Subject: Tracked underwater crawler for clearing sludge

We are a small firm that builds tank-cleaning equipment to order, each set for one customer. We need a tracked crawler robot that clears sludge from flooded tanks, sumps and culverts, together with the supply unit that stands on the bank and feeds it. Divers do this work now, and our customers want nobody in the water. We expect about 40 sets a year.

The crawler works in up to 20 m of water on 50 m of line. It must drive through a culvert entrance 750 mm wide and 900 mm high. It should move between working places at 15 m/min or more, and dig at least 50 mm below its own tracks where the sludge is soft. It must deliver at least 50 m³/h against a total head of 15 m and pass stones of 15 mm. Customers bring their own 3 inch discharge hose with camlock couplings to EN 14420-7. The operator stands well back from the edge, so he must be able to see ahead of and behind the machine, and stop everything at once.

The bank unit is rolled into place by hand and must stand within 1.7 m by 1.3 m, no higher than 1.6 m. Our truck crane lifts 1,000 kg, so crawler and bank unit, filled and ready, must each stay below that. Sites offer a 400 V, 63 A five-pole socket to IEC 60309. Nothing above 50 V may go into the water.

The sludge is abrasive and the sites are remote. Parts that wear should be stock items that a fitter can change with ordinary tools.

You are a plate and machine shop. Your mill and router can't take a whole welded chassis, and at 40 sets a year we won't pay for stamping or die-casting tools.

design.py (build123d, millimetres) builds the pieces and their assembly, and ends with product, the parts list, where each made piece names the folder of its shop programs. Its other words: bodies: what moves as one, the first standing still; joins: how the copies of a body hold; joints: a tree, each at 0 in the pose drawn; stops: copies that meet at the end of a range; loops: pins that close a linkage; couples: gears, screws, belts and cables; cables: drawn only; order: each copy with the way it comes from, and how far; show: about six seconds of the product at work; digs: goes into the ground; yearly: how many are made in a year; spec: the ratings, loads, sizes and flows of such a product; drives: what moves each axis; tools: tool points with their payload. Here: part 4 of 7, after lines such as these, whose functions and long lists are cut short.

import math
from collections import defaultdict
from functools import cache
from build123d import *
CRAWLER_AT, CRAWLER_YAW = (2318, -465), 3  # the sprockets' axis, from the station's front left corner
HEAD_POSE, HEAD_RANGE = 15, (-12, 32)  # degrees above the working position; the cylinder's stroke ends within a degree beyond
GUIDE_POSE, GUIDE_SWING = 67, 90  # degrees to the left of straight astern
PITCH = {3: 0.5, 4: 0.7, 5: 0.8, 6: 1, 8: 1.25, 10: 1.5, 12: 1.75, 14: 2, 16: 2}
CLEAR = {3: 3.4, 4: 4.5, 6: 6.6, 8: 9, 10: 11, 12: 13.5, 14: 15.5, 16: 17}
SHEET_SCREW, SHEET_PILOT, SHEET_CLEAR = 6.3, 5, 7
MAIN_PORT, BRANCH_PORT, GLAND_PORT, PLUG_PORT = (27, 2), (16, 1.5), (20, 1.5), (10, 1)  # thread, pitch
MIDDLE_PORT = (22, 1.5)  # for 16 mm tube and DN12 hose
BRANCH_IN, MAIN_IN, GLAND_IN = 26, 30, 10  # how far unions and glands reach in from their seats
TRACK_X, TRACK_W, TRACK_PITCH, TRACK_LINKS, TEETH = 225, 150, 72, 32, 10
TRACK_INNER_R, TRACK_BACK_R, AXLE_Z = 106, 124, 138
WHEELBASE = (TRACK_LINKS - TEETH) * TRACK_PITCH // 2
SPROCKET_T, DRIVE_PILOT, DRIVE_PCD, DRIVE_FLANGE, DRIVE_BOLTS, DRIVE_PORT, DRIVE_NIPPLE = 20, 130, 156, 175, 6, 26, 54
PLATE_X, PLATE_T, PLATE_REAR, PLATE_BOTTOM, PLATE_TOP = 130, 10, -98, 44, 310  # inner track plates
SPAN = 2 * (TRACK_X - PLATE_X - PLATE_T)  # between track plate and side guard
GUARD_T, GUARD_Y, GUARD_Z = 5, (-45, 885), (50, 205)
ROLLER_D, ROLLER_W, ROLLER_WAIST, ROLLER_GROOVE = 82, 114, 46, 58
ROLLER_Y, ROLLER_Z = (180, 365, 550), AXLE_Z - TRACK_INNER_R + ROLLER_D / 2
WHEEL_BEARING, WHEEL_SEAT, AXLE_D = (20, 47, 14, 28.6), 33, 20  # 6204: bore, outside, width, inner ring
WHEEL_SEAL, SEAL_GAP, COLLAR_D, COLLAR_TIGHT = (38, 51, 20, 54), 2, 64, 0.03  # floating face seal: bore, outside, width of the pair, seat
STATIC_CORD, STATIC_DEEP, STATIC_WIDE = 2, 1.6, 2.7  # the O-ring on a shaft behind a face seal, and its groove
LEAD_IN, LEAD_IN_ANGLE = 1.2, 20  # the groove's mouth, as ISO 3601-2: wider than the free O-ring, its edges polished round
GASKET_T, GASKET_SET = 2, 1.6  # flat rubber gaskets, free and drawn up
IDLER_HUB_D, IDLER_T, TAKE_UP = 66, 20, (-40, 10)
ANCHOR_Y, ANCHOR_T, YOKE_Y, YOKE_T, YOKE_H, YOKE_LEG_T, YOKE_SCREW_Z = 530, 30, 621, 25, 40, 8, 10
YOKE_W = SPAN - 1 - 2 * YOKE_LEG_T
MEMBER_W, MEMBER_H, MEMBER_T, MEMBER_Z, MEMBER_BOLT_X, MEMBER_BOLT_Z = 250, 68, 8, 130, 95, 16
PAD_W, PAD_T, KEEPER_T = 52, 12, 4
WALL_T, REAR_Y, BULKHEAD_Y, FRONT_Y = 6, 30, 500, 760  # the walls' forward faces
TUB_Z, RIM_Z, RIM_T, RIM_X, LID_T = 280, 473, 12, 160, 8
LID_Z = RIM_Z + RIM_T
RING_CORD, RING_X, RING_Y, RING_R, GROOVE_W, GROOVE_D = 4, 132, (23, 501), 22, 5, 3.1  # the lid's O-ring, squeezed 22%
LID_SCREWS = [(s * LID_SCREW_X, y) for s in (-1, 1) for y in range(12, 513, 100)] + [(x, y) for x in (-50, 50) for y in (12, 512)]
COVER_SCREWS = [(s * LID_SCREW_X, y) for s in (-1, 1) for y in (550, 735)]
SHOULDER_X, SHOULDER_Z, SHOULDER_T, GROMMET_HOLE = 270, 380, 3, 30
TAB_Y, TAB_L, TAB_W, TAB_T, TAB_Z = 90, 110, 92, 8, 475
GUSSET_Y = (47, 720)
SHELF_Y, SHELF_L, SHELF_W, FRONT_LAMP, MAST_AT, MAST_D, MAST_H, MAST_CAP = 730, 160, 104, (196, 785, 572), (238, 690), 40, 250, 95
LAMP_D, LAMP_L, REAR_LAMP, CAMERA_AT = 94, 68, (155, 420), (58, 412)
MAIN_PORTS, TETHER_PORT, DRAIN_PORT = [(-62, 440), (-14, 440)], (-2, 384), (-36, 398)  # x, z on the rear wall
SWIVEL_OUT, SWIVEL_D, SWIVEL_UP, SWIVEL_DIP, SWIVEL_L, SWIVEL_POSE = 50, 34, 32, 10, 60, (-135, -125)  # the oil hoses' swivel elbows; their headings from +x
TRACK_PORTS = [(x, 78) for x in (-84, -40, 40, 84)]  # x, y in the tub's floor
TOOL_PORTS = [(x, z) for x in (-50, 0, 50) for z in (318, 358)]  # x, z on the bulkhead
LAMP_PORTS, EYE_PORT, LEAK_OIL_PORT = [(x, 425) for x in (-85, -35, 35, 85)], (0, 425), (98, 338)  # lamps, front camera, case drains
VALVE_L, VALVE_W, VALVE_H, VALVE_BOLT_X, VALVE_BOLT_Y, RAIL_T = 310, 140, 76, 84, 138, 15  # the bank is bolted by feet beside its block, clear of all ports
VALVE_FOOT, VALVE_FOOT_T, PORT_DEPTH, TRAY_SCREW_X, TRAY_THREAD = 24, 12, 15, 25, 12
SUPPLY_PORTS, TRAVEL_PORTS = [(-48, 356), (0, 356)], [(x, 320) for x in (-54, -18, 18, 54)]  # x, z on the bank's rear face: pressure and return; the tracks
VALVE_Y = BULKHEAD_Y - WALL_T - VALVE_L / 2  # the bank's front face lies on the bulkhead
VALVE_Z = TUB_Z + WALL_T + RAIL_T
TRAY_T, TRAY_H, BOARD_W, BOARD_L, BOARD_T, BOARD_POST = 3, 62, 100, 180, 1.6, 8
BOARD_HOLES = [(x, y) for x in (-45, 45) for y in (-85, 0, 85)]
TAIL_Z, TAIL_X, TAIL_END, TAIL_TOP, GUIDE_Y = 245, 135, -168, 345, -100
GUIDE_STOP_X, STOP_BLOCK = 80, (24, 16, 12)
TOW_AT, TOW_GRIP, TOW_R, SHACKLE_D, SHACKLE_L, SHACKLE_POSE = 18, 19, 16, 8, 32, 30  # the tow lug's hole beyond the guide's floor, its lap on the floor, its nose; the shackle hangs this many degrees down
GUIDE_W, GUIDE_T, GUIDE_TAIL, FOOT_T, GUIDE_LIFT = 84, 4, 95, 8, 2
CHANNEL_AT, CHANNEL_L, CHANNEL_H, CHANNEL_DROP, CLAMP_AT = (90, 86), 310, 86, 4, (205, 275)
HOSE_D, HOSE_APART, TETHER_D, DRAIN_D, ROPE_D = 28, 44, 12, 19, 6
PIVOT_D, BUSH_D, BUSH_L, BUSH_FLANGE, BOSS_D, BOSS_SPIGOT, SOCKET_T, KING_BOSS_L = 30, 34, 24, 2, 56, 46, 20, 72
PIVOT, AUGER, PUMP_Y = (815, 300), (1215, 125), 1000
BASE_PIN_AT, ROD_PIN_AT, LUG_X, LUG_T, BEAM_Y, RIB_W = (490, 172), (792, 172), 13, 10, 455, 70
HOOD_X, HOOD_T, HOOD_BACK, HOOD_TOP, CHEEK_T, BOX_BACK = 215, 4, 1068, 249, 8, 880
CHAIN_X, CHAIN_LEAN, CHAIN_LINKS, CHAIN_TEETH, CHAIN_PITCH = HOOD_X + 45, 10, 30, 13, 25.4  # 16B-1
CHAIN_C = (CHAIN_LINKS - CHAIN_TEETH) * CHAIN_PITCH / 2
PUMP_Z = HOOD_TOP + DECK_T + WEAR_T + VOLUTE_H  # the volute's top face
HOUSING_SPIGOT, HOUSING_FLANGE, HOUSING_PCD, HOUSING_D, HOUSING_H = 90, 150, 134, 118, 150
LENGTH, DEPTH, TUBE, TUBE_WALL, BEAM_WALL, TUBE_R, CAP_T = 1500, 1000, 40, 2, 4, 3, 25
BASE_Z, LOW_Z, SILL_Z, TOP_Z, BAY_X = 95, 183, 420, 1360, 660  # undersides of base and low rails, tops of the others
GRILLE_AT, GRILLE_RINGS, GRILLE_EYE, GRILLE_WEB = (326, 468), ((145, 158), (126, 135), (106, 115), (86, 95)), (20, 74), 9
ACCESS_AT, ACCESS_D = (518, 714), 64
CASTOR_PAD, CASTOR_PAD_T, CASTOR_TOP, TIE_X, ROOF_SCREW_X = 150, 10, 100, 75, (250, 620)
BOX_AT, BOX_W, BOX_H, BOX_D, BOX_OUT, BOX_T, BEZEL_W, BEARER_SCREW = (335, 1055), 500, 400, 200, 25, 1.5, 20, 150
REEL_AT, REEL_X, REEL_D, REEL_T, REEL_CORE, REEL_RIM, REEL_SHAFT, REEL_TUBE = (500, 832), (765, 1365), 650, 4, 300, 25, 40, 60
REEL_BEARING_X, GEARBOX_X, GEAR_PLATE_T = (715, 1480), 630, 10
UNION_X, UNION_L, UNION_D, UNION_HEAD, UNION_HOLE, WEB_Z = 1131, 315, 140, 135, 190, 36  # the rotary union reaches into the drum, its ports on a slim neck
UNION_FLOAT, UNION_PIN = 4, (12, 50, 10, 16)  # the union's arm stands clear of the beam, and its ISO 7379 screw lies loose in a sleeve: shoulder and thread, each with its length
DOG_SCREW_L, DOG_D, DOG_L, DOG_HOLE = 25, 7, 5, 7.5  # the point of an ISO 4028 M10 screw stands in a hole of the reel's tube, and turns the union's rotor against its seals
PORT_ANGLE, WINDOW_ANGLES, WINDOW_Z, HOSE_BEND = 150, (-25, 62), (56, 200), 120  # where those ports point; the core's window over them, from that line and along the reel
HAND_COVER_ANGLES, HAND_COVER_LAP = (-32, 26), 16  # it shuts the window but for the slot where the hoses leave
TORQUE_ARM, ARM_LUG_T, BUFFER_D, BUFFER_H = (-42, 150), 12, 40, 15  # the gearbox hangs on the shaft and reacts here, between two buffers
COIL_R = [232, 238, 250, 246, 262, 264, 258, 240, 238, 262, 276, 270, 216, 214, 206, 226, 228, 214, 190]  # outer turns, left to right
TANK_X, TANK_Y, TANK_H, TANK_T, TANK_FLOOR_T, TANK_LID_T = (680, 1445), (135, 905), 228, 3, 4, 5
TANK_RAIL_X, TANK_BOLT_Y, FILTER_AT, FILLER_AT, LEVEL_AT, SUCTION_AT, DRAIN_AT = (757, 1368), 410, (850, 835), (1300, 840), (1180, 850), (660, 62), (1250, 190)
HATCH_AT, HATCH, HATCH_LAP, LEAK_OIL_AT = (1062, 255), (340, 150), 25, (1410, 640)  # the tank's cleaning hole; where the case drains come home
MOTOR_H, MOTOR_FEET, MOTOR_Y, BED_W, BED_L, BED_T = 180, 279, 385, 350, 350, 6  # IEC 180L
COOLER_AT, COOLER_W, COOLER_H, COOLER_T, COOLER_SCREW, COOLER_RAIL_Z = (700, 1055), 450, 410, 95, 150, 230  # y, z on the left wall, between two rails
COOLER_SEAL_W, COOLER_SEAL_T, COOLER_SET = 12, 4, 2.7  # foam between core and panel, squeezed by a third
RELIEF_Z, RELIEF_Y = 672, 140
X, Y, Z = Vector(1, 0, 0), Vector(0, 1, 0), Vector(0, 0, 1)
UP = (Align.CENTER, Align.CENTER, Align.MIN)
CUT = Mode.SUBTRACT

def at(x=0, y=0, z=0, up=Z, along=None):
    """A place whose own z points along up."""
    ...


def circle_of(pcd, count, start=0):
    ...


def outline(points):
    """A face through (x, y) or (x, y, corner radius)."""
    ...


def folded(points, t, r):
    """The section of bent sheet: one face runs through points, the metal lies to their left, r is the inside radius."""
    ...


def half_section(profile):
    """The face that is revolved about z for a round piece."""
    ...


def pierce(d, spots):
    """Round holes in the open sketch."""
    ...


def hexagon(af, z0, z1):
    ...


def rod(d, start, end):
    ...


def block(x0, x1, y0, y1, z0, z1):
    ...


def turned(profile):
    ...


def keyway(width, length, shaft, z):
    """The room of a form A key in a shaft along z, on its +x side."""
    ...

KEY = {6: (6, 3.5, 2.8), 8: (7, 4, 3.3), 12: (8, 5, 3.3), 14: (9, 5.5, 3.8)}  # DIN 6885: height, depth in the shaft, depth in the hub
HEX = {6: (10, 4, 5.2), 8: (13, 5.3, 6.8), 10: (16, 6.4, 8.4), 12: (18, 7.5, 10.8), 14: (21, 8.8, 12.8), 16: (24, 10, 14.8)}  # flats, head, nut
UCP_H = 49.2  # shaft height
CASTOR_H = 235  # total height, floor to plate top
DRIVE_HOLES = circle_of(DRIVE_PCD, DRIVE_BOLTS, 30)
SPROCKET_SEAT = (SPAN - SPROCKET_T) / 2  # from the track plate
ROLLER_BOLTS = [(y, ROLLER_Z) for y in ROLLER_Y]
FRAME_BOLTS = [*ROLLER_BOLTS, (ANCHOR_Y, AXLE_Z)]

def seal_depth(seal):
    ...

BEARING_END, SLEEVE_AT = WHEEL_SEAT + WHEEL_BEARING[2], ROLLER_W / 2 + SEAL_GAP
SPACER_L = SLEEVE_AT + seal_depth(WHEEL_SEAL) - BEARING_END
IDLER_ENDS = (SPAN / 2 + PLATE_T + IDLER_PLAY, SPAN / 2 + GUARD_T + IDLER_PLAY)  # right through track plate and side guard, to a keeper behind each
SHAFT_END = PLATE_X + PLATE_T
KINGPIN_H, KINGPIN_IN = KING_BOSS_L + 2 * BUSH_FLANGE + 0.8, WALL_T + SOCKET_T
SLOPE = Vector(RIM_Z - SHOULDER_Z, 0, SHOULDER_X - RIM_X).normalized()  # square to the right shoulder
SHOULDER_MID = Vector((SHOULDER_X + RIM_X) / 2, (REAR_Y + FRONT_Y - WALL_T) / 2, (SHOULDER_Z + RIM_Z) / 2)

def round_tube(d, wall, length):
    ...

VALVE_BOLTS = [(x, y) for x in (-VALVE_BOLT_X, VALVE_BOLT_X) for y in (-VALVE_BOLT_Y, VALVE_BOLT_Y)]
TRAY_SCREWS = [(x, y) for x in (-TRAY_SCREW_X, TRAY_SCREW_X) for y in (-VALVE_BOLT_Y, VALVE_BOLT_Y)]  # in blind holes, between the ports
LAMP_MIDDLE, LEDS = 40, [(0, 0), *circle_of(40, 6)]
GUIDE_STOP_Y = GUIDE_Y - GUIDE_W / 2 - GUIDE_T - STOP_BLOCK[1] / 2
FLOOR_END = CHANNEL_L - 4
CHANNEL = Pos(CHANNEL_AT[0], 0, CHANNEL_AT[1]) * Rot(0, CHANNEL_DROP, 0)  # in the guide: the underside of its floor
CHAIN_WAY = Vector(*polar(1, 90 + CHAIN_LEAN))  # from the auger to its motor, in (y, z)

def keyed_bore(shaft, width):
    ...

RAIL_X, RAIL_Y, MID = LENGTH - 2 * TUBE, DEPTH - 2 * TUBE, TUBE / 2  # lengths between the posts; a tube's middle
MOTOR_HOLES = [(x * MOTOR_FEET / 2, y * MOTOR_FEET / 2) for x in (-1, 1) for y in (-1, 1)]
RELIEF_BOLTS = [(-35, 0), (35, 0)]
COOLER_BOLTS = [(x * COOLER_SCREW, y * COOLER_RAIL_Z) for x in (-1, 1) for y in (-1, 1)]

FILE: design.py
def make_antenna():
    return turned([(0, -GLAND_IN), (GLAND_PORT[0], -GLAND_IN), (GLAND_PORT[0], 0), (80, 0), (76, 22, 6), (0, 22)])


# ================================================================ station: reel (z along its axis)
REEL_W, TUBE_OVER, REEL_BORE = REEL_X[1] - REEL_X[0], 10, REEL_TUBE - 8.4
ROPE_HOLE = polar(120, 60)


def reel_disc(d, hole, rope=False):
    with BuildPart() as disc:
        with BuildSketch():
            Circle(d / 2)
            Circle(hole / 2, mode=CUT)
            if rope:
                pierce(2 * ROPE_D, [ROPE_HOLE])
        extrude(amount=REEL_T / 2, both=True)
    return disc.part


def make_reel_flange():
    return reel_disc(REEL_D - 2 * TANK_T, REEL_TUBE + 0.3)


def make_open_reel_flange():
    return reel_disc(REEL_D - 2 * TANK_T, UNION_HOLE)


def make_reel_web():
    return reel_disc(REEL_CORE - 2 * TANK_T - 0.4, REEL_TUBE + 0.3, True)


def rolled(d, angles, heights):
    """Rolled plate of outside diameter d, between two angles and two heights."""
    section = outline([(d / 2 - TANK_T, heights[0]), (d / 2, heights[0]), (d / 2, heights[1]), (d / 2 - TANK_T, heights[1])])
    with BuildPart() as shell:
        revolve(Rot(0, 0, angles[0]) * (Plane.XZ * section), Axis.Z, angles[1] - angles[0])
    return shell.part


def radial(r, angle, z):
    """A place on the reel that looks outward; its x points the way that the hoses are wound."""
    return at(*polar(r, angle), z, up=(*polar(1, angle), 0), along=(*polar(1, angle + 90), 0))


@cache
def make_reel_rim():
    return rolled(REEL_D, (0, 360), (-REEL_RIM / 2, REEL_RIM / 2))


CORE_HALF, CORE_WINDOW, HAND_COVER = (REEL_W - REEL_T) / 2, [PORT_ANGLE + a for a in WINDOW_ANGLES], [PORT_ANGLE + a for a in HAND_COVER_ANGLES]
HAND_COVER_Z = (WINDOW_Z[0] - HAND_COVER_LAP, WINDOW_Z[1] + HAND_COVER_LAP)
HAND_COVER_SEATS = [radial(REEL_CORE / 2 + TANK_T, angle, z) for angle in (HAND_COVER[0] + 8, HAND_COVER[1] - 8) for z in (HAND_COVER_Z[0] + HAND_COVER_LAP / 2, HAND_COVER_Z[1] - HAND_COVER_LAP / 2)]


@cache
def make_reel_core():
    with BuildPart() as core:  # with a hand hole right over the union's ports
        add(rolled(REEL_CORE, (0, 360), (-CORE_HALF, CORE_HALF)))
        slot = outline([(REEL_CORE / 4, WINDOW_Z[0]), (REEL_CORE, WINDOW_Z[0]), (REEL_CORE, WINDOW_Z[1]), (REEL_CORE / 4, WINDOW_Z[1])])
        revolve(Rot(0, 0, CORE_WINDOW[0]) * (Plane.XZ * slot), Axis.Z, CORE_WINDOW[1] - CORE_WINDOW[0], mode=CUT)
        add([seat * rod(4, (0, 0, 0), (0, 0, -3 * TANK_T)) for seat in HAND_COVER_SEATS], mode=CUT)
    return core.part


def make_hand_hole_cover():
    with BuildPart() as cover:  # carries the first layer of hose over the elbows
        add(rolled(REEL_CORE + 2 * TANK_T, HAND_COVER, HAND_COVER_Z))
        with Locations(*HAND_COVER_SEATS):
            CounterSinkHole(CLEAR[4] / 2, 1.12 * 4, 2 * TANK_T, counter_sink_angle=90)
    return cover.part

@cache
def make_reel_tube():
    with BuildPart() as tube:  # it is welded in with its hole toward the core's window
        add(round_tube(REEL_TUBE, 4, REEL_W + 2 * TUBE_OVER))
        add(DOG_SEAT * rod(DOG_HOLE, (0, 0, 1), (0, 0, -REEL_TUBE / 2)), mode=CUT)
    return tube.part


def reel_stub(length, collar):
    return [(0, -50), (REEL_BORE, -50, 1.5), (REEL_BORE, 0), (REEL_TUBE, 0), (REEL_TUBE, collar, 0.5), (REEL_SHAFT, collar), (REEL_SHAFT, length, 1.5), (0, length)]


GEARBOX_W, GEARBOX_COLLAR = 106, 20
HUB_SCREW = (GEARBOX_W + GEARBOX_COLLAR) / 2
DRIVE_END, UNION_END = REEL_X[0] - TUBE_OVER, REEL_X[1] + TUBE_OVER
REEL_DRIVE_STUB = reel_stub(DRIVE_END - GEARBOX_X + GEARBOX_W / 2 + GEARBOX_COLLAR, 7)
REEL_UNION_STUB = reel_stub(LENGTH - UNION_END, 7)
REEL_KEY = (12, 80, REEL_SHAFT, DRIVE_END - GEARBOX_X)


@cache
def make_reel_drive_stub():
    with BuildPart() as stub:
        revolve(half_section(REEL_DRIVE_STUB), Axis.Z)
        add(keyway(*REEL_KEY), mode=CUT)
    return stub.part


@cache
def make_reel_union_stub():
    return turned(REEL_UNION_STUB)


@cache
def make_hose_coil():
    step = HOSE_D - 0.5
    turns = [(r - HOSE_D / 2, 6 - REEL_W / 2 + HOSE_D / 2 + k * step) for k, r in enumerate(COIL_R)]
    inner = 0.98 * REEL_CORE / 2  # the first layer is drawn flat on the core
    with BuildPart() as coil:
        with BuildSketch(Plane.XZ):
            add(outline([(inner, turns[0][1]), *turns, (inner, turns[-1][1])]))
            for k, (r, z) in enumerate(turns):
                lowest = min(q for q, _ in turns[max(k - 1, 0):k + 2]) if 0 < k < len(turns) - 1 else inner + HOSE_D / 2
                with Locations(*[(q, z) for q in range(int(r), int(lowest) - 1, -24)]):
                    Circle(HOSE_D / 2)
        revolve(axis=Axis.Z)
    return coil.part


@cache
def make_gearbox_case():
    foot, half, lug = 5 - UCP_H, GEARBOX_W / 2, BUFFER_H - UCP_H
    x, z = -TORQUE_ARM[1], -TORQUE_ARM[0]
    with BuildPart() as case:  # bevel gearbox; its orbital motor points to the front (x), y is up
        with BuildSketch(Plane.XY.offset(-half)):
            add(outline([(-100, foot), (135, foot), (135, 80, 20), (-100, 80, 50)]))
            Circle(30.05, mode=CUT)
        extrude(amount=GEARBOX_W)
        add([rod(112, (135, 14, 0), (150, 14, 0)), rod(88, (150, 14, 0), (225, 14, 0)), block(165, 215, 40, 76, -28, 28)])
        add(block(x - 22, -90, lug, lug + ARM_LUG_T, z - 22, z + 22))  # torque arm
        add(rod(16, (x, lug, z), (x, lug + ARM_LUG_T, z)), mode=CUT)
    return case.part


@cache
def make_gearbox_cover():
    with BuildPart() as cover:
        revolve(half_section([(0, 0), (106, 0), (106, 16, 4), (70, 16), (70, 20), (0, 20)]), Axis.Z)
        add([Pos(*p, 0) * hexagon(11, 16, 21) for p in circle_of(86, 6)])
    return cover.part


@cache
def make_gearbox_hub():
    with BuildPart() as hub:
        add(rod(60, (0, 0, -GEARBOX_W / 2), (0, 0, GEARBOX_W / 2 + GEARBOX_COLLAR)))
        add([*keyed_bore(REEL_SHAFT, 12), rod(8, (0, 0, HUB_SCREW), (0, 30, HUB_SCREW))], mode=CUT)
    return hub.part


UNION_BORE, UNION_SLEEVE, UNION_NIPPLE = REEL_TUBE + 0.2, 104, UNION_D / 2 + 15
UNION_BEARING = (120, UNION_HEAD + 6, UNION_HEAD + 22)  # the ball bearing that locates the stator on the rotor, as a collar: diameter, from, to
ROTOR_NIPPLE = UNION_SLEEVE / 2 + 15  # with its elbow a hose starts 117 from the axis, and the ferrule stays inside the core
ROTOR_PORTS = [(piece, port, d, radial(ROTOR_NIPPLE, PORT_ANGLE, z)) for piece, port, d, z in (("Hose elbow", MAIN_PORT, HOSE_D, 110), ("Hose elbow", MAIN_PORT, HOSE_D, 60), ("Small hose elbow", MIDDLE_PORT, DRAIN_D, 18))]
ROTOR_GLAND, UNION_SCREW = radial(ROTOR_NIPPLE, PORT_ANGLE + 35, 85), radial(REEL_TUBE / 2 + 20, PORT_ANGLE + 35, 39)  # these too face the core's window
DOG_SEAT = Pos(0, 0, UNION_X - DRIVE_END) * UNION_SCREW * Pos(0, 0, DOG_L - DOG_SCREW_L)  # on the reel's tube: where that screw's shoulder bears


def union_port(angle, back):
    return radial(UNION_NIPPLE, angle, UNION_L - back)


UNION_PORTS = {"pressure": (28, union_port(180, 18)), "return": (28, union_port(0, 48)), "drain": (18, union_port(-45, 34)), "cable": (16, union_port(90, 12))}  # on the stator


def union_bearing(play=0):
    d, start, end = UNION_BEARING
    return [(UNION_SLEEVE + play, start - play), (d + play, start - play), (d + play, end + play), (UNION_SLEEVE + play, end + play)]


def make_union_rotor():
    with BuildPart() as rotor:
        revolve(half_section([(UNION_BORE, 0, 1), (UNION_SLEEVE, 0, 2), *union_bearing(), (UNION_SLEEVE, UNION_L), (UNION_BORE, UNION_L)]), Axis.Z)
        add([ROTOR_GLAND * rod(18, (0, 0, 0), (0, 0, -20)), *(tip * rod(port[0], (0, 0, 0), (0, 0, -20)) for _, port, _, tip in ROTOR_PORTS)])
        add([UNION_SCREW * rod(10, (0, 0, 0), (0, 0, -22)), UNION_SCREW * rod(12, (0, 0, 0), (0, 0, 25))], mode=CUT)
    return rotor.part


UNION_ARM, UNION_ARM_END = -UCP_H - MID, LENGTH - TUBE - UNION_FLOAT - UNION_X  # its torque arm, below the axis: it keeps the stator from turning, and lets it follow the shaft's run-out
UNION_ARM_THREAD = ((0, UNION_ARM, UNION_ARM_END), (0, UNION_ARM, UNION_L - 10))


def make_union_stator():
    with BuildPart() as stator:  # three ring grooves and the slip ring lie one behind the other; galleries lead them to the ports at the outer end
        revolve(half_section([(UNION_SLEEVE + 0.1, UNION_HEAD + 0.1), (UNION_D, UNION_HEAD + 0.1), (UNION_D, UNION_L, 3), (UNION_SLEEVE + 0.1, UNION_L), *reversed(union_bearing(0.1))]), Axis.Z)
        add(block(-14, 14, UNION_ARM - 14, UNION_ARM + 12, UNION_L - 14, UNION_ARM_END))
        add([port * rod(d, (0, 0, 0), (0, 0, -20)) for d, port in UNION_PORTS.values()])
        add(rod(UNION_PIN[2], *UNION_ARM_THREAD), mode=CUT)
    return stator.part


# ================================================================ station: oil supply
TANK_MID = (sum(TANK_X) / 2, sum(TANK_Y) / 2)
TANK_L, TANK_W = TANK_X[1] - TANK_X[0], TANK_Y[1] - TANK_Y[0]
TANK_BOLTS = [(x - TANK_MID[0], s * TANK_BOLT_Y) for x in TANK_RAIL_X for s in (-1, 1)]
TOP_FITTING_BOLTS, FILTER_SWITCH = [(-48, 0), (48, 0)], 80
HATCH_SCREWS = [(x * (HATCH[0] + HATCH_LAP) / 6, y * (HATCH[1] + HATCH_LAP) / 2) for x in (-3, -1, 1, 3) for y in (-1, 0, 1) if y or abs(x) == 3]


def on_tank(spot):
    return spot[0] - TANK_MID[0], spot[1] - TANK_MID[1]


@cache
def make_tank_floor():
    with BuildPart() as floor:
        with BuildSketch():
            RectangleRounded(TANK_L + 16, 2 * TANK_BOLT_Y + 36, 10)
            pierce(CLEAR[10], TANK_BOLTS)
            pierce(22.5, [on_tank(DRAIN_AT)])
        extrude(amount=TANK_FLOOR_T)
    return floor.part


def tank_wall(suction):
    with BuildPart() as wall:
        with BuildSketch():
            add(folded([(-TANK_L / 2, TANK_W / 2 - TANK_T), (-TANK_L / 2, -TANK_W / 2), (TANK_L / 2, -TANK_W / 2)], TANK_T, 3))
        extrude(amount=TANK_H)
        if suction:
            y, z = SUCTION_AT[0] - TANK_MID[1], SUCTION_AT[1]
            add(rod(50.5, (-TANK_L, y, z), (0, y, z)), mode=CUT)
    return wall.part


@cache
def make_tank_suction_wall():
    return tank_wall(True)


@cache
def make_tank_wall():
    return tank_wall(False)


@cache
def make_tank_baffle():
    long, high = TANK_L - 160, TANK_H - 50
    with BuildPart() as baffle:
        with BuildSketch():
            add(outline([(0, 0), (long, 0), (long, high, 10), (0, high, 10)]))
        extrude(amount=TANK_T)
    return baffle.part


@cache
def make_tank_lid():
    with BuildPart() as cover:
        with BuildSketch():
            RectangleRounded(TANK_L + 10, TANK_W + 10, 10)
            for spot in (FILTER_AT, FILLER_AT):
                with Locations(on_tank(spot)):
                    Circle(33, mode=CUT)
                    pierce(CLEAR[8], TOP_FITTING_BOLTS)
            pierce(GLAND_PORT[0], [on_tank(LEVEL_AT)])
            pierce(BRANCH_PORT[0], [on_tank(LEAK_OIL_AT)])
            with Locations(on_tank(HATCH_AT)):
                RectangleRounded(*HATCH, 30, mode=CUT)
                pierce(6, HATCH_SCREWS)
        extrude(amount=TANK_LID_T)
    return cover.part


def hatch(t, open_middle):
    with BuildPart() as piece:
        with BuildSketch():
            RectangleRounded(HATCH[0] + 2 * HATCH_LAP, HATCH[1] + 2 * HATCH_LAP, 12)
            pierce(CLEAR[6], HATCH_SCREWS)
            if open_middle:
                RectangleRounded(*HATCH, 30, mode=CUT)
        extrude(amount=t)
    return piece.part


def make_tank_cover():
    return hatch(TANK_LID_T, False)


def make_tank_gasket():
    return hatch(GASKET_T, True)


@cache
def make_strainer():
    return turned([(32, 16), (42, 16), (42, 8), (66, 8), (66, 0), (50, 0), (50, -140), (0, -140), (0, -136), (32, -136)])


@cache
def make_drain_plug():
    with BuildPart() as plug:
        add([rod(22, (0, 0, -TANK_FLOOR_T), (0, 0, 0)), rod(34, (0, 0, 0), (0, 0, 12)), hexagon(22, 12, 20)])
    return plug.part


def tank_top_fitting(depth, height, port):
    with BuildPart() as fitting:
        revolve(half_section([(0, -depth), (64, -depth), (64, 0), (74, 0), (74, height, 6), (0, height)]), Axis.Z)
        with BuildSketch():
            SlotOverall(122, 40)
            pierce(CLEAR[8], TOP_FITTING_BOLTS)
        extrude(amount=8)
        if port:
            add([rod(34, (0, 0, 26), (0, 54, 26)), rod(22, (0, 0, height), (0, 0, FILTER_SWITCH))])  # the inlet, and the clogging switch
    return fitting.part


@cache
def make_return_filter():
    return tank_top_fitting(170, 52, True)


@cache
def make_filler():
    return tank_top_fitting(90, 44, False)


@cache
def make_level_switch():
    with BuildPart() as switch:
        add([hexagon(27, 0, 10), rod(20, (0, 0, -10), (0, 0, 30)), rod(10, (0, 0, -120), (0, 0, 0)), rod(17, (0, 0, -115), (0, 0, -85))])
    return switch.part


# the motor's z is its axis, from the middle of its feet toward the pump; y is down
MOTOR_FACE, MOTOR_SHAFT, BELL_L, MOTOR_FLANGE_BOLTS, OIL_PUMP_BOLTS = MOTOR_FEET / 2 + 121, 48, 190, circle_of(300, 4, 45), [(-73, 0), (73, 0)]  # FF300; SAE B


@cache
def make_motor_stator():
    face, foot = MOTOR_FACE, MOTOR_FEET / 2
    with BuildPart() as motor:
        revolve(half_section([(0, -365), (318, -365), (355, -338), (355, -215), (305, -215), (305, 210), (250, 215), (250, face - 20), (350, face - 20), (350, face), (250, face), (250, face + 5), (230, face + 5), (230, face), (55.1, face), (55.1, 170), (0, 170)]), Axis.Z)
        add([Rot(0, 0, a) * block(148, 175, -2, 2, -210, 210) for a in (*range(-50, 21, 14), *range(160, 231, 14))])  # fins
        add([block(s * foot - 32, s * foot + 32, MOTOR_H - 20, MOTOR_H, -170, 170) for s in (-1, 1)] + [block(s * 98 - 18, s * 98 + 18, 90, MOTOR_H, -115, 115) for s in (-1, 1)])
        add(block(-90, 90, -270, -120, 20, 200))  # terminal box
        add([rod(14.5, (x, MOTOR_H - 20, z), (x, MOTOR_H, z)) for x, z in MOTOR_HOLES] + [rod(18.5, (*p, face - 20), (*p, face)) for p in MOTOR_FLANGE_BOLTS], mode=CUT)
    return motor.part


MOTOR_KEY = (14, 100, MOTOR_SHAFT, MOTOR_FACE + 55)
OIL_PUMP_FACE, JAW_HUB, JAW_SCREW = MOTOR_FACE + BELL_L, 80, MOTOR_FACE + 60
OIL_PUMP_KEY = (8, 32, 25, OIL_PUMP_FACE - 35)


@cache
def make_motor_rotor():
    with BuildPart() as rotor:
        revolve(half_section([(0, 170.1), (55, 170.1), (55, MOTOR_FACE), (MOTOR_SHAFT, MOTOR_FACE), (MOTOR_SHAFT, MOTOR_FACE + 110, 1), (0, MOTOR_FACE + 110)]), Axis.Z)
        add(keyway(*MOTOR_KEY), mode=CUT)
    return rotor.part


@cache
def make_jaw_coupling():
    start, middle, end = MOTOR_FACE + 35, MOTOR_FACE + 122, OIL_PUMP_FACE - 15
    with BuildPart() as coupling:
        revolve(half_section([(MOTOR_SHAFT, start), (JAW_HUB, start), (JAW_HUB, middle - 25), (95, middle - 25), (95, middle + 20), (60, middle + 20), (60, end), (25, end), (25, middle), (MOTOR_SHAFT, middle)]), Axis.Z)
        add([block(0, MOTOR_SHAFT / 2 + KEY[14][2], -7, 7, start, middle), block(0, 12.5 + KEY[8][2], -4, 4, middle, end), rod(8, (0, 0, JAW_SCREW), (0, JAW_HUB, JAW_SCREW))], mode=CUT)
    return coupling.part


@cache
def make_bell_housing():
    a, b = MOTOR_FACE, OIL_PUMP_FACE
    with BuildPart() as bell:
        revolve(half_section([(250.1, a), (350, a), (350, a + 18), (262, a + 18), (190, b - 20), (190, b), (101.7, b), (101.7, b - 20), (178, b - 20), (250.1, a + 12)]), Axis.Z)
        add([rod(CLEAR[16], (*p, a), (*p, a + 18)) for p in MOTOR_FLANGE_BOLTS] + [rod(12, (*p, b - 20), (*p, b)) for p in OIL_PUMP_BOLTS], mode=CUT)
    return bell.part


@cache
def make_oil_pump_case():
    b = OIL_PUMP_FACE
    with BuildPart() as pump:
        revolve(half_section([(28.1, b - 9), (101.6, b - 9), (101.6, b), (110, b), (110, b + 140, 8), (0, b + 140), (0, b + 60), (28.1, b + 60)]), Axis.Z)
        with BuildSketch(Plane.XY.offset(b)):
            SlotOverall(176, 70)
            pierce(CLEAR[12], OIL_PUMP_BOLTS)
            Circle(20, mode=CUT)
        extrude(amount=15)
        add([block(-50, 50, -62, 62, b + 62, b + 125), rod(42, (0, 0, b + 94), (72, 0, b + 94)), rod(30, (0, 0, b + 94), (0, -84, b + 94))])
    return pump.part


@cache
def make_oil_pump_shaft():
    b = OIL_PUMP_FACE
    with BuildPart() as shaft:
        revolve(half_section([(0, b - 55), (25, b - 55, 1), (25, b - 15), (28, b - 15), (28, b + 59.9), (0, b + 59.9)]), Axis.Z)
        add(keyway(*OIL_PUMP_KEY), mode=CUT)
    return shaft.part


COOLER_PORTS = [(x, -COOLER_H / 2 - 22, 68) for x in (110, -110, -50)]  # out, in from the relief block, in from the crawler
COOLER_LUG = TUBE - COOLER_SET  # from the core's outer face to the lugs' seats on the rails


@cache
def make_cooler():
    fan = Pos(0, 0, COOLER_T)
    with BuildPart() as cooler:  # oil-to-air core, shroud and fan; it draws from the open bay and blows out through the left panel
        Box(COOLER_W, COOLER_H, COOLER_T, align=UP)
        add([block(x - 15, x + 15, -COOLER_RAIL_Z - 16, COOLER_RAIL_Z + 16, COOLER_LUG, COOLER_LUG + 3) for x in (-COOLER_SCREW, COOLER_SCREW)])
        revolve(fan * half_section([(0, 0), (390, 0), (380, 44), (368, 44), (368, 10), (110, 10), (110, 69, 8), (0, 69)]), Axis(fan))
        add([fan * Rot(0, 0, a) * block(50, 186, -4, 4, 36, 44) for a in range(0, 360, 45)] + [rod(34, (x, 0, z), (x, y, z)) for x, y, z in COOLER_PORTS])
        add([rod(SHEET_CLEAR, (*p, COOLER_LUG), (*p, COOLER_LUG + 3)) for p in COOLER_BOLTS], mode=CUT)
    return cooler.part


@cache
def make_relief_block():
    z = ACCESS_AT[1] - RELIEF_Z
    with BuildPart() as valve:  # relief and unloading valve, reel valve and gauge; the adjuster faces the panel's hole
        Box(100, 100, 80, align=UP)
        add([rod(24, (0, -50, z), (0, -95, z)), rod(44, (0, -95, z), (0, -118, z)), block(-24, 24, 0, 46, 80, 128), rod(40, (-85, 23, 104), (85, 23, 104)), rod(12, (0, -30, 80), (0, -30, 105)), rod(63, (0, -44, 132), (0, -16, 132))])
        add(rod(36, (-50, -20, 40), (-105, -20, 40)))  # the unloading valve's coil
        add([at(50, -30, 22, up=X) * part for part in (hexagon(22, 0, 10), rod(16, (0, 0, 0), (0, 0, 30)))])  # the reel's flow regulator, a screw-in cartridge
        add([rod(8, (*p, 0), (*p, 18)) for p in RELIEF_BOLTS], mode=CUT)
    return valve.part


# ================================================================ how it goes together
# Screws and plain nuts are fitted with thread locker; the flat joints and through screws of the pump, the auger's motor and its housings with sealant. Cut edges are broken.
AT, BODIES, JOINS, JOINTS, COUPLES, STOPS, LOOPS, DRIVES, ORDER = defaultdict(list), defaultdict(list, station=[]), [], [], [], [], [], [], []
SIDES = (("left", -1), ("right", 1))
STATION = Location()
GROUND_Z = CASTOR_TOP - CASTOR_H  # where the floor lies in the station's own heights; at the end all is lifted until it is z = 0
CRAWLER = Pos(*CRAWLER_AT, GROUND_Z) * Rot(0, 0, CRAWLER_YAW)
HEAD = CRAWLER * Pos(0, *PIVOT) * Rot(HEAD_POSE, 0, 0) * Pos(0, -PIVOT[0], -PIVOT[1])
GUIDE = CRAWLER * Pos(0, GUIDE_Y, TAIL_Z + WALL_T) * Rot(0, 0, -90 - GUIDE_POSE)
PUMP = HEAD * Pos(0, PUMP_Y, PUMP_Z)
BOX = at(BOX_AT[0], -BOX_OUT, BOX_AT[1], up=-Y)
REEL = at(sum(REEL_X) / 2, *REEL_AT, up=X)
MOTOR = at(GRILLE_AT[0], MOTOR_Y, GRILLE_AT[1], up=Y)
TANK = Pos(*TANK_MID, LOW_Z + TUBE)


def point(frame, spot=(0, 0, 0)):
    return [round(v, 4) for v in (frame * Pos(*spot)).position]


def way_of(frame, way):
    return [round(v, 6) for v in (frame * Pos(*way)).position - frame.position]


def copy_of(piece, body, spot):
    AT[piece].append(spot)
    BODIES[body].append(f"{piece}-{len(AT[piece])}")
    return BODIES[body][-1]


def moving(names, frame, way, travel):
    """A step of the order. way, in the frame's axes, is where the copies come from, or a list of straight moves outward."""
    if isinstance(way, list):
        return {"put": names, "path": [way_of(frame, move) for move in way]}
    return {"put": names, "from": way_of(frame, Vector(way).normalized()), "travel": travel}


def put(steps, piece, body, spot, way=Z, travel=60, axes=None, **joins):
    """One copy, its step and its joins (weld=[copies], press=[copies]). The way is in the copy's own axes unless others are named."""
    name = copy_of(piece, body, spot)
    steps.append(moving([name], axes or spot, way, travel))
    JOINS.extend([name, other, kind] for kind, others in joins.items() for other in others)
    return name


def put_all(steps, piece, body, spots, way=Z, travel=60, axes=None):
    """Copies that all come from one side, such as a ring of screws."""
    names = [copy_of(piece, body, spot) for spot in spots]
    steps.append(moving(names, axes or spots[0], way, travel))
    return names


def put_unit(steps, parts, spot, way=Z, travel=60):
    """The parts of a bought unit: (piece, body) or (piece, body, place in the unit)."""
    names = [copy_of(part[0], part[1], spot * part[2] if len(part) > 2 else spot) for part in parts]
    steps.append(moving(names, spot, way, travel))
    return names


def put_group(steps, name, group, frame, way, travel=0):
    steps.extend([{"group": name, "steps": group}, moving(["@" + name], frame, way, travel)])


def joint(name, on, frame, axis=Z, kind="hinge", moves=None, **more):
    JOINTS.append({"name": name, "type": kind, "on": on, "moves": moves or name, "at": point(frame), "axis": way_of(frame, axis), **more})


def pattern(frame, spots, z=0, up=Z):
    return [frame * at(*p, z, up=up) for p in spots]


def beside(frame, s, x, t):
    """For a plate drawn in (y, z) that lies from x to x + t on the side s."""
    return frame * at(x if s > 0 else -x - t, up=X)


def outward(frame, s, x, y, z):
    return frame * at(s * x, y, z, up=X * s)


def keep(steps, body, face, travel=30):
    put(steps, "Keeper", body, face, travel=travel)
    put(steps, "Keeper screw", body, face * Pos(0, 0, KEEPER_T), travel=travel)


def weld_chassis(steps):
    c, body = CRAWLER, "crawler"
    tub = put(steps, "Tub", body, c, travel=300)
    for s in (-1, 1):
        put(steps, "Valve rail", body, c * Pos(0, VALVE_Y + s * VALVE_BOLT_Y, TUB_Z + WALL_T), travel=250, weld=[tub])
    bulkhead = put(steps, "Bulkhead", body, c * at(0, BULKHEAD_Y, 0, up=-Y), -Z, weld=[tub])
    rear = put(steps, "Rear wall", body, c * at(0, REAR_Y, 0, up=-Y), weld=[tub])
    plates = [put(steps, "Track plate", body, beside(c, s, PLATE_X, PLATE_T), Z * s, 200, weld=[tub, rear]) for _, s in SIDES]
    for plate, (_, s) in zip(plates, SIDES):
        put(steps, "Member pad", body, c * at(s * PLATE_X, PLATE_REAR + PAD_T, MEMBER_Z, up=-Y, along=X * s), weld=[plate])
    anchors = [put(steps, "Anchor bar", body, outward(c, s, TRACK_X, ANCHOR_Y, AXLE_Z), travel=100, weld=[plate]) for plate, (_, s) in zip(plates, SIDES)]
    for plate, anchor, (_, s) in zip(plates, anchors, SIDES):
        put(steps, "Anchor gusset", body, c * at(s * SHAFT_END, ANCHOR_Y - ANCHOR_T / 2, AXLE_Z + s * PLATE_T / 2, up=-Z * s, along=Y), Y, 200, weld=[plate, anchor])
    beam = put(steps, "Cross beam", body, c * at(0, BEAM_Y, 0, up=-Y), -Y, 300, weld=[*plates, tub])
    put(steps, "Beam rib", body, c * Pos(0, BEAM_Y - PLATE_T, BASE_PIN_AT[1] - PLATE_T / 2), -Z, 200, weld=[beam, *plates])
    for x in (-LUG_X, LUG_X + LUG_T):
        put(steps, "Base lug", body, c * at(x, *BASE_PIN_AT, up=-X, along=-Y), -Y, 200, weld=[beam])
    front = put(steps, "Front wall", body, c * at(0, FRONT_Y, 0, up=-Y), Y, 200, weld=plates)
    shoulders = [put(steps, "Shoulder", body, c * Pos(0, SHOULDER_MID.Y, 0) * Rot(0, 0, 90 - 90 * s), X, 200, weld=[rear, front]) for _, s in SIDES]
    rim = put(steps, "Rim", body, c * Pos(0, 0, RIM_Z), weld=[tub, rear, bulkhead, front])
    for shoulder, (_, s) in zip(shoulders, SIDES):
        tab = put(steps, "Lifting tab", body, c * at(s * RIM_X, TAB_Y, TAB_Z, along=X * s), X, 120, weld=[rim])
        shelf = put(steps, "Lamp shelf", body, c * at(s * RIM_X, SHELF_Y, TAB_Z + TAB_T * (s < 0), up=Z * s, along=X * s), X, 120, weld=[rim])
        for y, above in zip(GUSSET_Y, (tab, shelf)):
            put(steps, "Gusset", body, c * at(s * RIM_X, y + s * WALL_T / 2, 0, up=-Y * s, along=X * s), X, 120, weld=[above, shoulder])
    mast = put(steps, "Mast", body, c * Pos(*MAST_AT, TAB_Z + TAB_T), weld=[shelf])
    put(steps, "Mast cap", body, c * Pos(*MAST_AT, TAB_Z + TAB_T + MAST_H), weld=[mast])
    tail = put(steps, "Tail bracket", body, c, -Y, 200, weld=[rear])
    put(steps, "Kingpin socket", body, c * Pos(0, 0, TAIL_Z - SOCKET_T), -Y, 120, weld=[tail])
    for _, s in SIDES:
        put(steps, "Stop block", body, c * Pos(s * GUIDE_STOP_X, GUIDE_STOP_Y, TAIL_Z + WALL_T), weld=[tail])
    return zip(plates, anchors)


def put_face_seal(steps, name, seal, turns, stands, spot, travel=60):
    """A floating face seal, from the floor of its turning seat. Gives the two torics, which alone touch the seats."""
    far = at(0, 0, seal[2], up=-Z)
    parts = [(f"{name} seal turning ring", turns), (f"{name} seal standing ring", stands, far), (f"{name} seal toric", turns), (f"{name} seal toric", stands, far)]
    *rings, near_toric, far_toric = put_unit(steps, parts, spot, travel=travel)
    JOINS.extend([[rings[0], near_toric, "press"], [rings[1], far_toric, "press"]])
    return near_toric, far_toric


def fit_wheel(steps, frame, shell, turns, stands, kind):
    """Bearings, axle, face seals and sleeves of a roller or an idler. The hub is stood on end and filled with oil before the second seal goes in."""
    rings = []
    for s in (1, -1):
        rings.append(put_unit(steps, [("Wheel bearing outer ring", turns), ("Wheel bearing inner ring", stands)], frame * at(0, 0, s * WHEEL_SEAT, up=Z * s), travel=80))
        if s > 0:
            shaft = put(steps, f"{kind} axle", stands, frame, -Z, 200)
    for (outer, inner), s in zip(rings, (1, -1)):
        end = frame * at(up=Z * s)
        put(steps, "Bearing spacer", stands, end * Pos(0, 0, BEARING_END))
        torics = put_face_seal(steps, "Wheel", WHEEL_SEAL, turns, stands, end * Pos(0, 0, ROLLER_W / 2 - seal_depth(WHEEL_SEAL)))
        put(steps, "Axle O-ring", stands, end * Pos(0, 0, BEARING_END + SPACER_L + LEAD_IN + STATIC_WIDE / 2))
        cup = put(steps, f"{kind} sleeve", stands, end * Pos(0, 0, SLEEVE_AT), press=[shaft])
        JOINS.extend([[outer, shell, "press"], [inner, shaft, "press"], [torics[0], shell, "press"], [torics[1], cup, "press"]])
    return shaft


def fit_track(steps, side, s, plate, anchor):
    c, body, face = CRAWLER, "crawler", PLATE_X + PLATE_T
    sprocket_body, idler_body, yoke_body, screw_body = (f"{side} {word}" for word in ("sprocket", "idler", "take-up", "adjuster"))
    drive = outward(c, s, face, 0, AXLE_Z)
    motor = put_unit(steps, [("Travel drive case", body), ("Travel drive hub", sprocket_body)], drive, travel=260)
    put_all(steps, "Drive screw", body, pattern(drive, DRIVE_HOLES, -PLATE_T, -Z), [(-s * (PLATE_X + 5), 0, 0), (0, -300, 0)], axes=c)
    sprocket = put(steps, "Sprocket", sprocket_body, drive * Pos(0, 0, SPROCKET_SEAT), travel=120)
    put_all(steps, "Sprocket screw", sprocket_body, pattern(drive, DRIVE_HOLES, SPROCKET_SEAT + SPROCKET_T), travel=80)
    joint(sprocket_body, body, c * Pos(s * TRACK_X, 0, AXLE_Z), -X)
    # 10 cm3 through 25:1 at 90 bar; 24 r/min is 17 m/min over the floor
    DRIVES.append({"joint": sprocket_body, "by": motor, "rated": 300, "peak": 530, "speed": 144, "brake": True})
    riders = []
    for k, y in enumerate(ROLLER_Y, 1):
        group, name, frame = [], f"{side} roller {k}", outward(c, s, TRACK_X, y, ROLLER_Z)
        riders.append((name, put(group, "Track roller", name, frame)))
        fit_wheel(group, frame, riders[-1][1], name, body, "Roller")
        put_group(steps, name + " set", group, frame, Z, 200)
        joint(name, body, frame, Z * -s)
    group, frame, yoke = [], outward(c, s, TRACK_X, WHEELBASE, AXLE_Z), outward(c, s, TRACK_X, YOKE_Y, AXLE_Z)
    hub = put(group, "Idler hub", idler_body, frame)
    riders.append((idler_body, put(group, "Idler disc", idler_body, frame * Pos(0, 0, -IDLER_T / 2), travel=90, weld=[hub])))
    shaft = fit_wheel(group, frame, hub, idler_body, yoke_body, "Idler")
    legs = [yoke * at(0, 0, k * YOKE_W / 2, up=Z * k) for k in (1, -1)]
    put(group, "Yoke leg", yoke_body, legs[0])
    bar = put(group, "Yoke bar", yoke_body, yoke, -X)
    put(group, "Yoke leg", yoke_body, legs[1])
    for leg in legs:
        put_all(group, "Yoke screw", yoke_body, pattern(leg, [(0, -YOKE_SCREW_Z), (0, YOKE_SCREW_Z)], YOKE_LEG_T), travel=30)
    put_group(steps, f"{side} idler set", group, frame, Z, 220)
    back = c * at(s * TRACK_X, ANCHOR_Y - ANCHOR_T / 2, AXLE_Z, up=-Y)
    nut = put(steps, "Thrust nut", screw_body, back * at(0, 0, -ANCHOR_T, up=-Z), X * s, 120, axes=c)
    put(steps, "Locknut", screw_body, back * at(0, 0, -ANCHOR_T - HEX[16][2], up=-Z), X * s, 120, axes=c)
    screw = put(steps, "Adjuster screw", screw_body, back, [(0, -122, 0), (s * 120, 0, 0)], axes=c)
    put_all(steps, "Axle screw", body, [c * at(s * PLATE_X, *p, up=-X * s) for p in ROLLER_BOLTS], travel=35)
    track = copy_of("Rubber track", body, c * at(s * TRACK_X, 0, AXLE_Z, up=X))
    steps.append({"put": [track], "in_place": "wound"})
    put(steps, "Side guard", body, beside(c, s, face + SPAN, GUARD_T), Z * s)
    put_all(steps, "Guard screw", body, [outward(c, s, face + SPAN + GUARD_T, *p) for p in FRAME_BOLTS], travel=30)
    for end, k in zip(IDLER_ENDS, (-1, 1)):  # the axle slides in its slots, and ties the guard's nose to the track plate
        seat = frame * at(0, 0, k * end, up=Z * k)
        put(steps, "Keeper", yoke_body, seat, travel=30)
        put(steps, "Guard screw", yoke_body, seat * Pos(0, 0, KEEPER_T), travel=30)
    joint(yoke_body, body, frame, X, "slide", range=list(TAKE_UP))
    joint(idler_body, yoke_body, frame, Z * -s)
    joint(screw_body, body, back, Z, range=[360 * mm / PITCH[16] for mm in TAKE_UP], holds_by=[nut, anchor])  # once set, the nut is drawn up to the anchor bar and locked
    STOPS.extend({"joint": yoke_body, "at": mm, "between": [shaft, plate]} for mm in TAKE_UP)
    COUPLES.append({"follows": yoke_body, "drive": screw_body, "ratio": PITCH[16] / 360, "between": [bar, screw]})
    COUPLES.extend({"follows": name, "drive": sprocket_body, "between": [wheel, sprocket], "belt": track} for name, wheel in riders)
    return track, sprocket


VALVES = CRAWLER * Pos(0, VALVE_Y, VALVE_Z)
BOARD = VALVES * Pos(0, 0, VALVE_H + TRAY_H + BOARD_POST)
SWIVELS = {name: CRAWLER * Pos(x, REAR_Y - WALL_T - SWIVEL_OUT, z) * Rot(0, 0, turn) for name, (x, z), turn in zip(("pressure swivel", "return swivel"), MAIN_PORTS, SWIVEL_POSE)}

def fit_body(steps):
    c, body, rear = CRAWLER, "crawler", REAR_Y - WALL_T
    mains, tether = [c * at(x, rear, z, up=-Y) for x, z in MAIN_PORTS], c * at(TETHER_PORT[0], rear, TETHER_PORT[1], up=-Y)
    for piece, nut, seats, travel in (("Branch union", "Branch locknut", [c * at(*p, TUB_Z, up=-Z) for p in TRACK_PORTS], 32),
                                      ("Branch union", "Branch locknut", [c * at(DRAIN_PORT[0], rear, DRAIN_PORT[1], up=-Y)], 60),
                                      ("Drain cross", "Branch locknut", [c * at(LEAK_OIL_PORT[0], BULKHEAD_Y, LEAK_OIL_PORT[1], up=Y)], 40),
                                      ("Cable gland", "Gland locknut", [c * at(x, BULKHEAD_Y, z, up=Y) for x, z in (*LAMP_PORTS, EYE_PORT)], 30),
                                      ("Tether socket", "Gland locknut", [tether], 60)):
        put_all(steps, piece, body, seats, travel=travel)
        put_all(steps, nut, body, [seat * at(0, 0, -WALL_T, up=-Z) for seat in seats], travel=40)
    put(steps, "Tether plug", body, tether)
    for seat, (name, swivel) in zip(mains, SWIVELS.items()):
        put_unit(steps, [("Main union", body), ("Main swivel", name, seat.inverse() * swivel)], seat, travel=70)
        put(steps, "Main locknut", body, seat * at(0, 0, -WALL_T, up=-Z), travel=40)
        joint(name, body, swivel, slack=True)
    seat = c * at(CAMERA_AT[0], rear, CAMERA_AT[1], up=-Y)
    put_unit(steps, [("Camera", body), ("Camera dome", body)], seat, travel=120)
    put(steps, "Gland locknut", body, seat * at(0, 0, -WALL_T, up=-Z), travel=40)
    group = []
    put(group, "Valve bank", body, VALVES)
    for piece, spots in (("Supply union", SUPPLY_PORTS), ("Travel union", TRAVEL_PORTS)):
        put_all(group, piece, body, [c * at(x, VALVE_Y - VALVE_L / 2, z, up=-Y) for x, z in spots], travel=30)
    put_group(steps, "valve bank set", group, VALVES, [(0, -22, 0), (0, 0, 250)])
    put_all(steps, "Stud union", body, [c * at(x, BULKHEAD_Y, z, up=Y) for x, z in TOOL_PORTS], travel=40)  # through the bulkhead, straight into the bank
    put_all(steps, "Valve screw", body, pattern(VALVES, VALVE_BOLTS, VALVE_FOOT_T), travel=220)
    put(steps, "Board tray", body, VALVES * Pos(0, 0, VALVE_H), [(0, 0, 5), (0, -4, 0), (0, 0, 200)])
    put_all(steps, "Tray screw", body, pattern(VALVES, TRAY_SCREWS, VALVE_H + TRAY_T), travel=220)
    put_all(steps, "Board spacer", body, pattern(BOARD, BOARD_HOLES, -BOARD_POST), travel=80)
    put(steps, "Driver board", body, BOARD, travel=80)
    put_all(steps, "Board screw", body, pattern(BOARD, BOARD_HOLES, BOARD_T), travel=80)
    put(steps, "Lid O-ring", body, c * Pos(0, 0, LID_Z - GROOVE_D / 2))
    cover = put(steps, "Valve lid", body, c * Pos(0, 0, LID_Z))
    put(steps, "Hose bay lid", body, c * Pos(0, 0, LID_Z))
    put_all(steps, "Lid screw", body, pattern(c, LID_SCREWS + COVER_SCREWS, LID_Z + LID_T), travel=40)
    for _, s in SIDES:
        put(steps, "Shoulder grommet", body, c * at(s * SHOULDER_MID.X, SHOULDER_MID.Y, SHOULDER_MID.Z, up=(s * SLOPE.X, 0, SLOPE.Z), along=Y) * Pos(0, 0, -SHOULDER_T), travel=120)
        put_unit(steps, [("Rear lamp", body), ("Rear lamp lens", body)], c * at(s * REAR_LAMP[0], rear, REAR_LAMP[1], up=-Y), travel=120)
        put_unit(steps, [("Front lamp", body), ("Front lamp lens", body)], c * at(s * FRONT_LAMP[0], FRONT_LAMP[1] - LAMP_MIDDLE, FRONT_LAMP[2], up=Y, along=-X), Y, 250)
        put(steps, "Lamp nut", body, c * at(s * FRONT_LAMP[0], FRONT_LAMP[1], TAB_Z, up=-Z), travel=30)
    return cover


TOW_LUG = GUIDE * CHANNEL * at(FLOOR_END, 0, FOOT_T / 2, up=-Y)
SHACKLE = TOW_LUG * Pos(TOW_AT, 0, 0) * Rot(0, 0, -SHACKLE_POSE)


def fit_guide(steps):
    g, body, group, floor_frame = GUIDE, "hose guide", [], GUIDE * CHANNEL
    foot = put(group, "Guide foot", body, g * Pos(0, 0, GUIDE_LIFT))
    boss = put(group, "Kingpin boss", body, g * Pos(0, 0, GUIDE_LIFT), weld=[foot])
    near = put(group, "Guide cheek", body, g * at(0, GUIDE_W / 2 + GUIDE_T, 0, up=-Y), -Z, weld=[foot])
    floor = put(group, "Guide floor", body, floor_frame, -Y, weld=[near])
    far = put(group, "Guide cheek", body, g * at(0, -GUIDE_W / 2, 0, up=-Y), weld=[foot, floor])
    put(group, "Tow lug", body, TOW_LUG, X, weld=[floor])
    for seat in (Pos(0, 0, GUIDE_LIFT), at(0, 0, GUIDE_LIFT + KING_BOSS_L, up=-Z)):
        put(group, "Pivot bush", body, g * seat, -Z, press=[boss])
    put_all(group, "Clamp half", body, [floor_frame * Pos(s, 0, FOOT_T) for s in CLAMP_AT], travel=100)
    put_all(group, "Clamp half", body, [floor_frame * at(s, 0, CHANNEL_H, up=-Z) for s in CLAMP_AT], -Z)
    put(group, "Clamp plate", body, floor_frame * Pos(0, 0, CHANNEL_H))
    put_all(group, "Clamp screw", body, [floor_frame * Pos(s, 0, CHANNEL_H + GUIDE_T) for s in CLAMP_AT], travel=100)
    put_group(steps, "hose guide set", group, CRAWLER, [(0, -2, 0), (0, 0, 14), (0, -300, 0)])
    put(steps, "Kingpin", "crawler", g, travel=260)
    keep(steps, "crawler", g * at(0, 0, -KINGPIN_IN, up=-Z))
    put(steps, "Shackle bow", "shackle", SHACKLE, X)
    put(steps, "Shackle pin", "shackle", SHACKLE, travel=40)
    member = CRAWLER * at(0, PLATE_REAR, MEMBER_Z, up=-Y)
    put(steps, "Cross member", "crawler", member, travel=100)
    put_all(steps, "Drive screw", "crawler", pattern(member, [(x * MEMBER_BOLT_X, z * MEMBER_BOLT_Z) for x in (-1, 1) for z in (-1, 1)], MEMBER_T), travel=80)
    ends = [GUIDE_POSE - GUIDE_SWING, GUIDE_POSE + GUIDE_SWING]
    joint(body, "crawler", g, range=ends)
    joint("shackle", body, SHACKLE, slack=True)
    STOPS.extend([{"joint": body, "at": ends[0], "between": [near, "Stop block-2"]}, {"joint": body, "at": ends[1], "between": [far, "Stop block-1"]}])


CHAIN_ALONG = Vector(0, CHAIN_WAY.X, CHAIN_WAY.Y)
CHAIN = HEAD * at(-CHAIN_X, *AUGER, up=-X, along=CHAIN_ALONG)
ORBITAL = CHAIN * Pos(CHAIN_C, 0, HOOD_X - CHAIN_X)
PUMP_MOTOR = PUMP * Pos(0, 0, HOUSING_H)
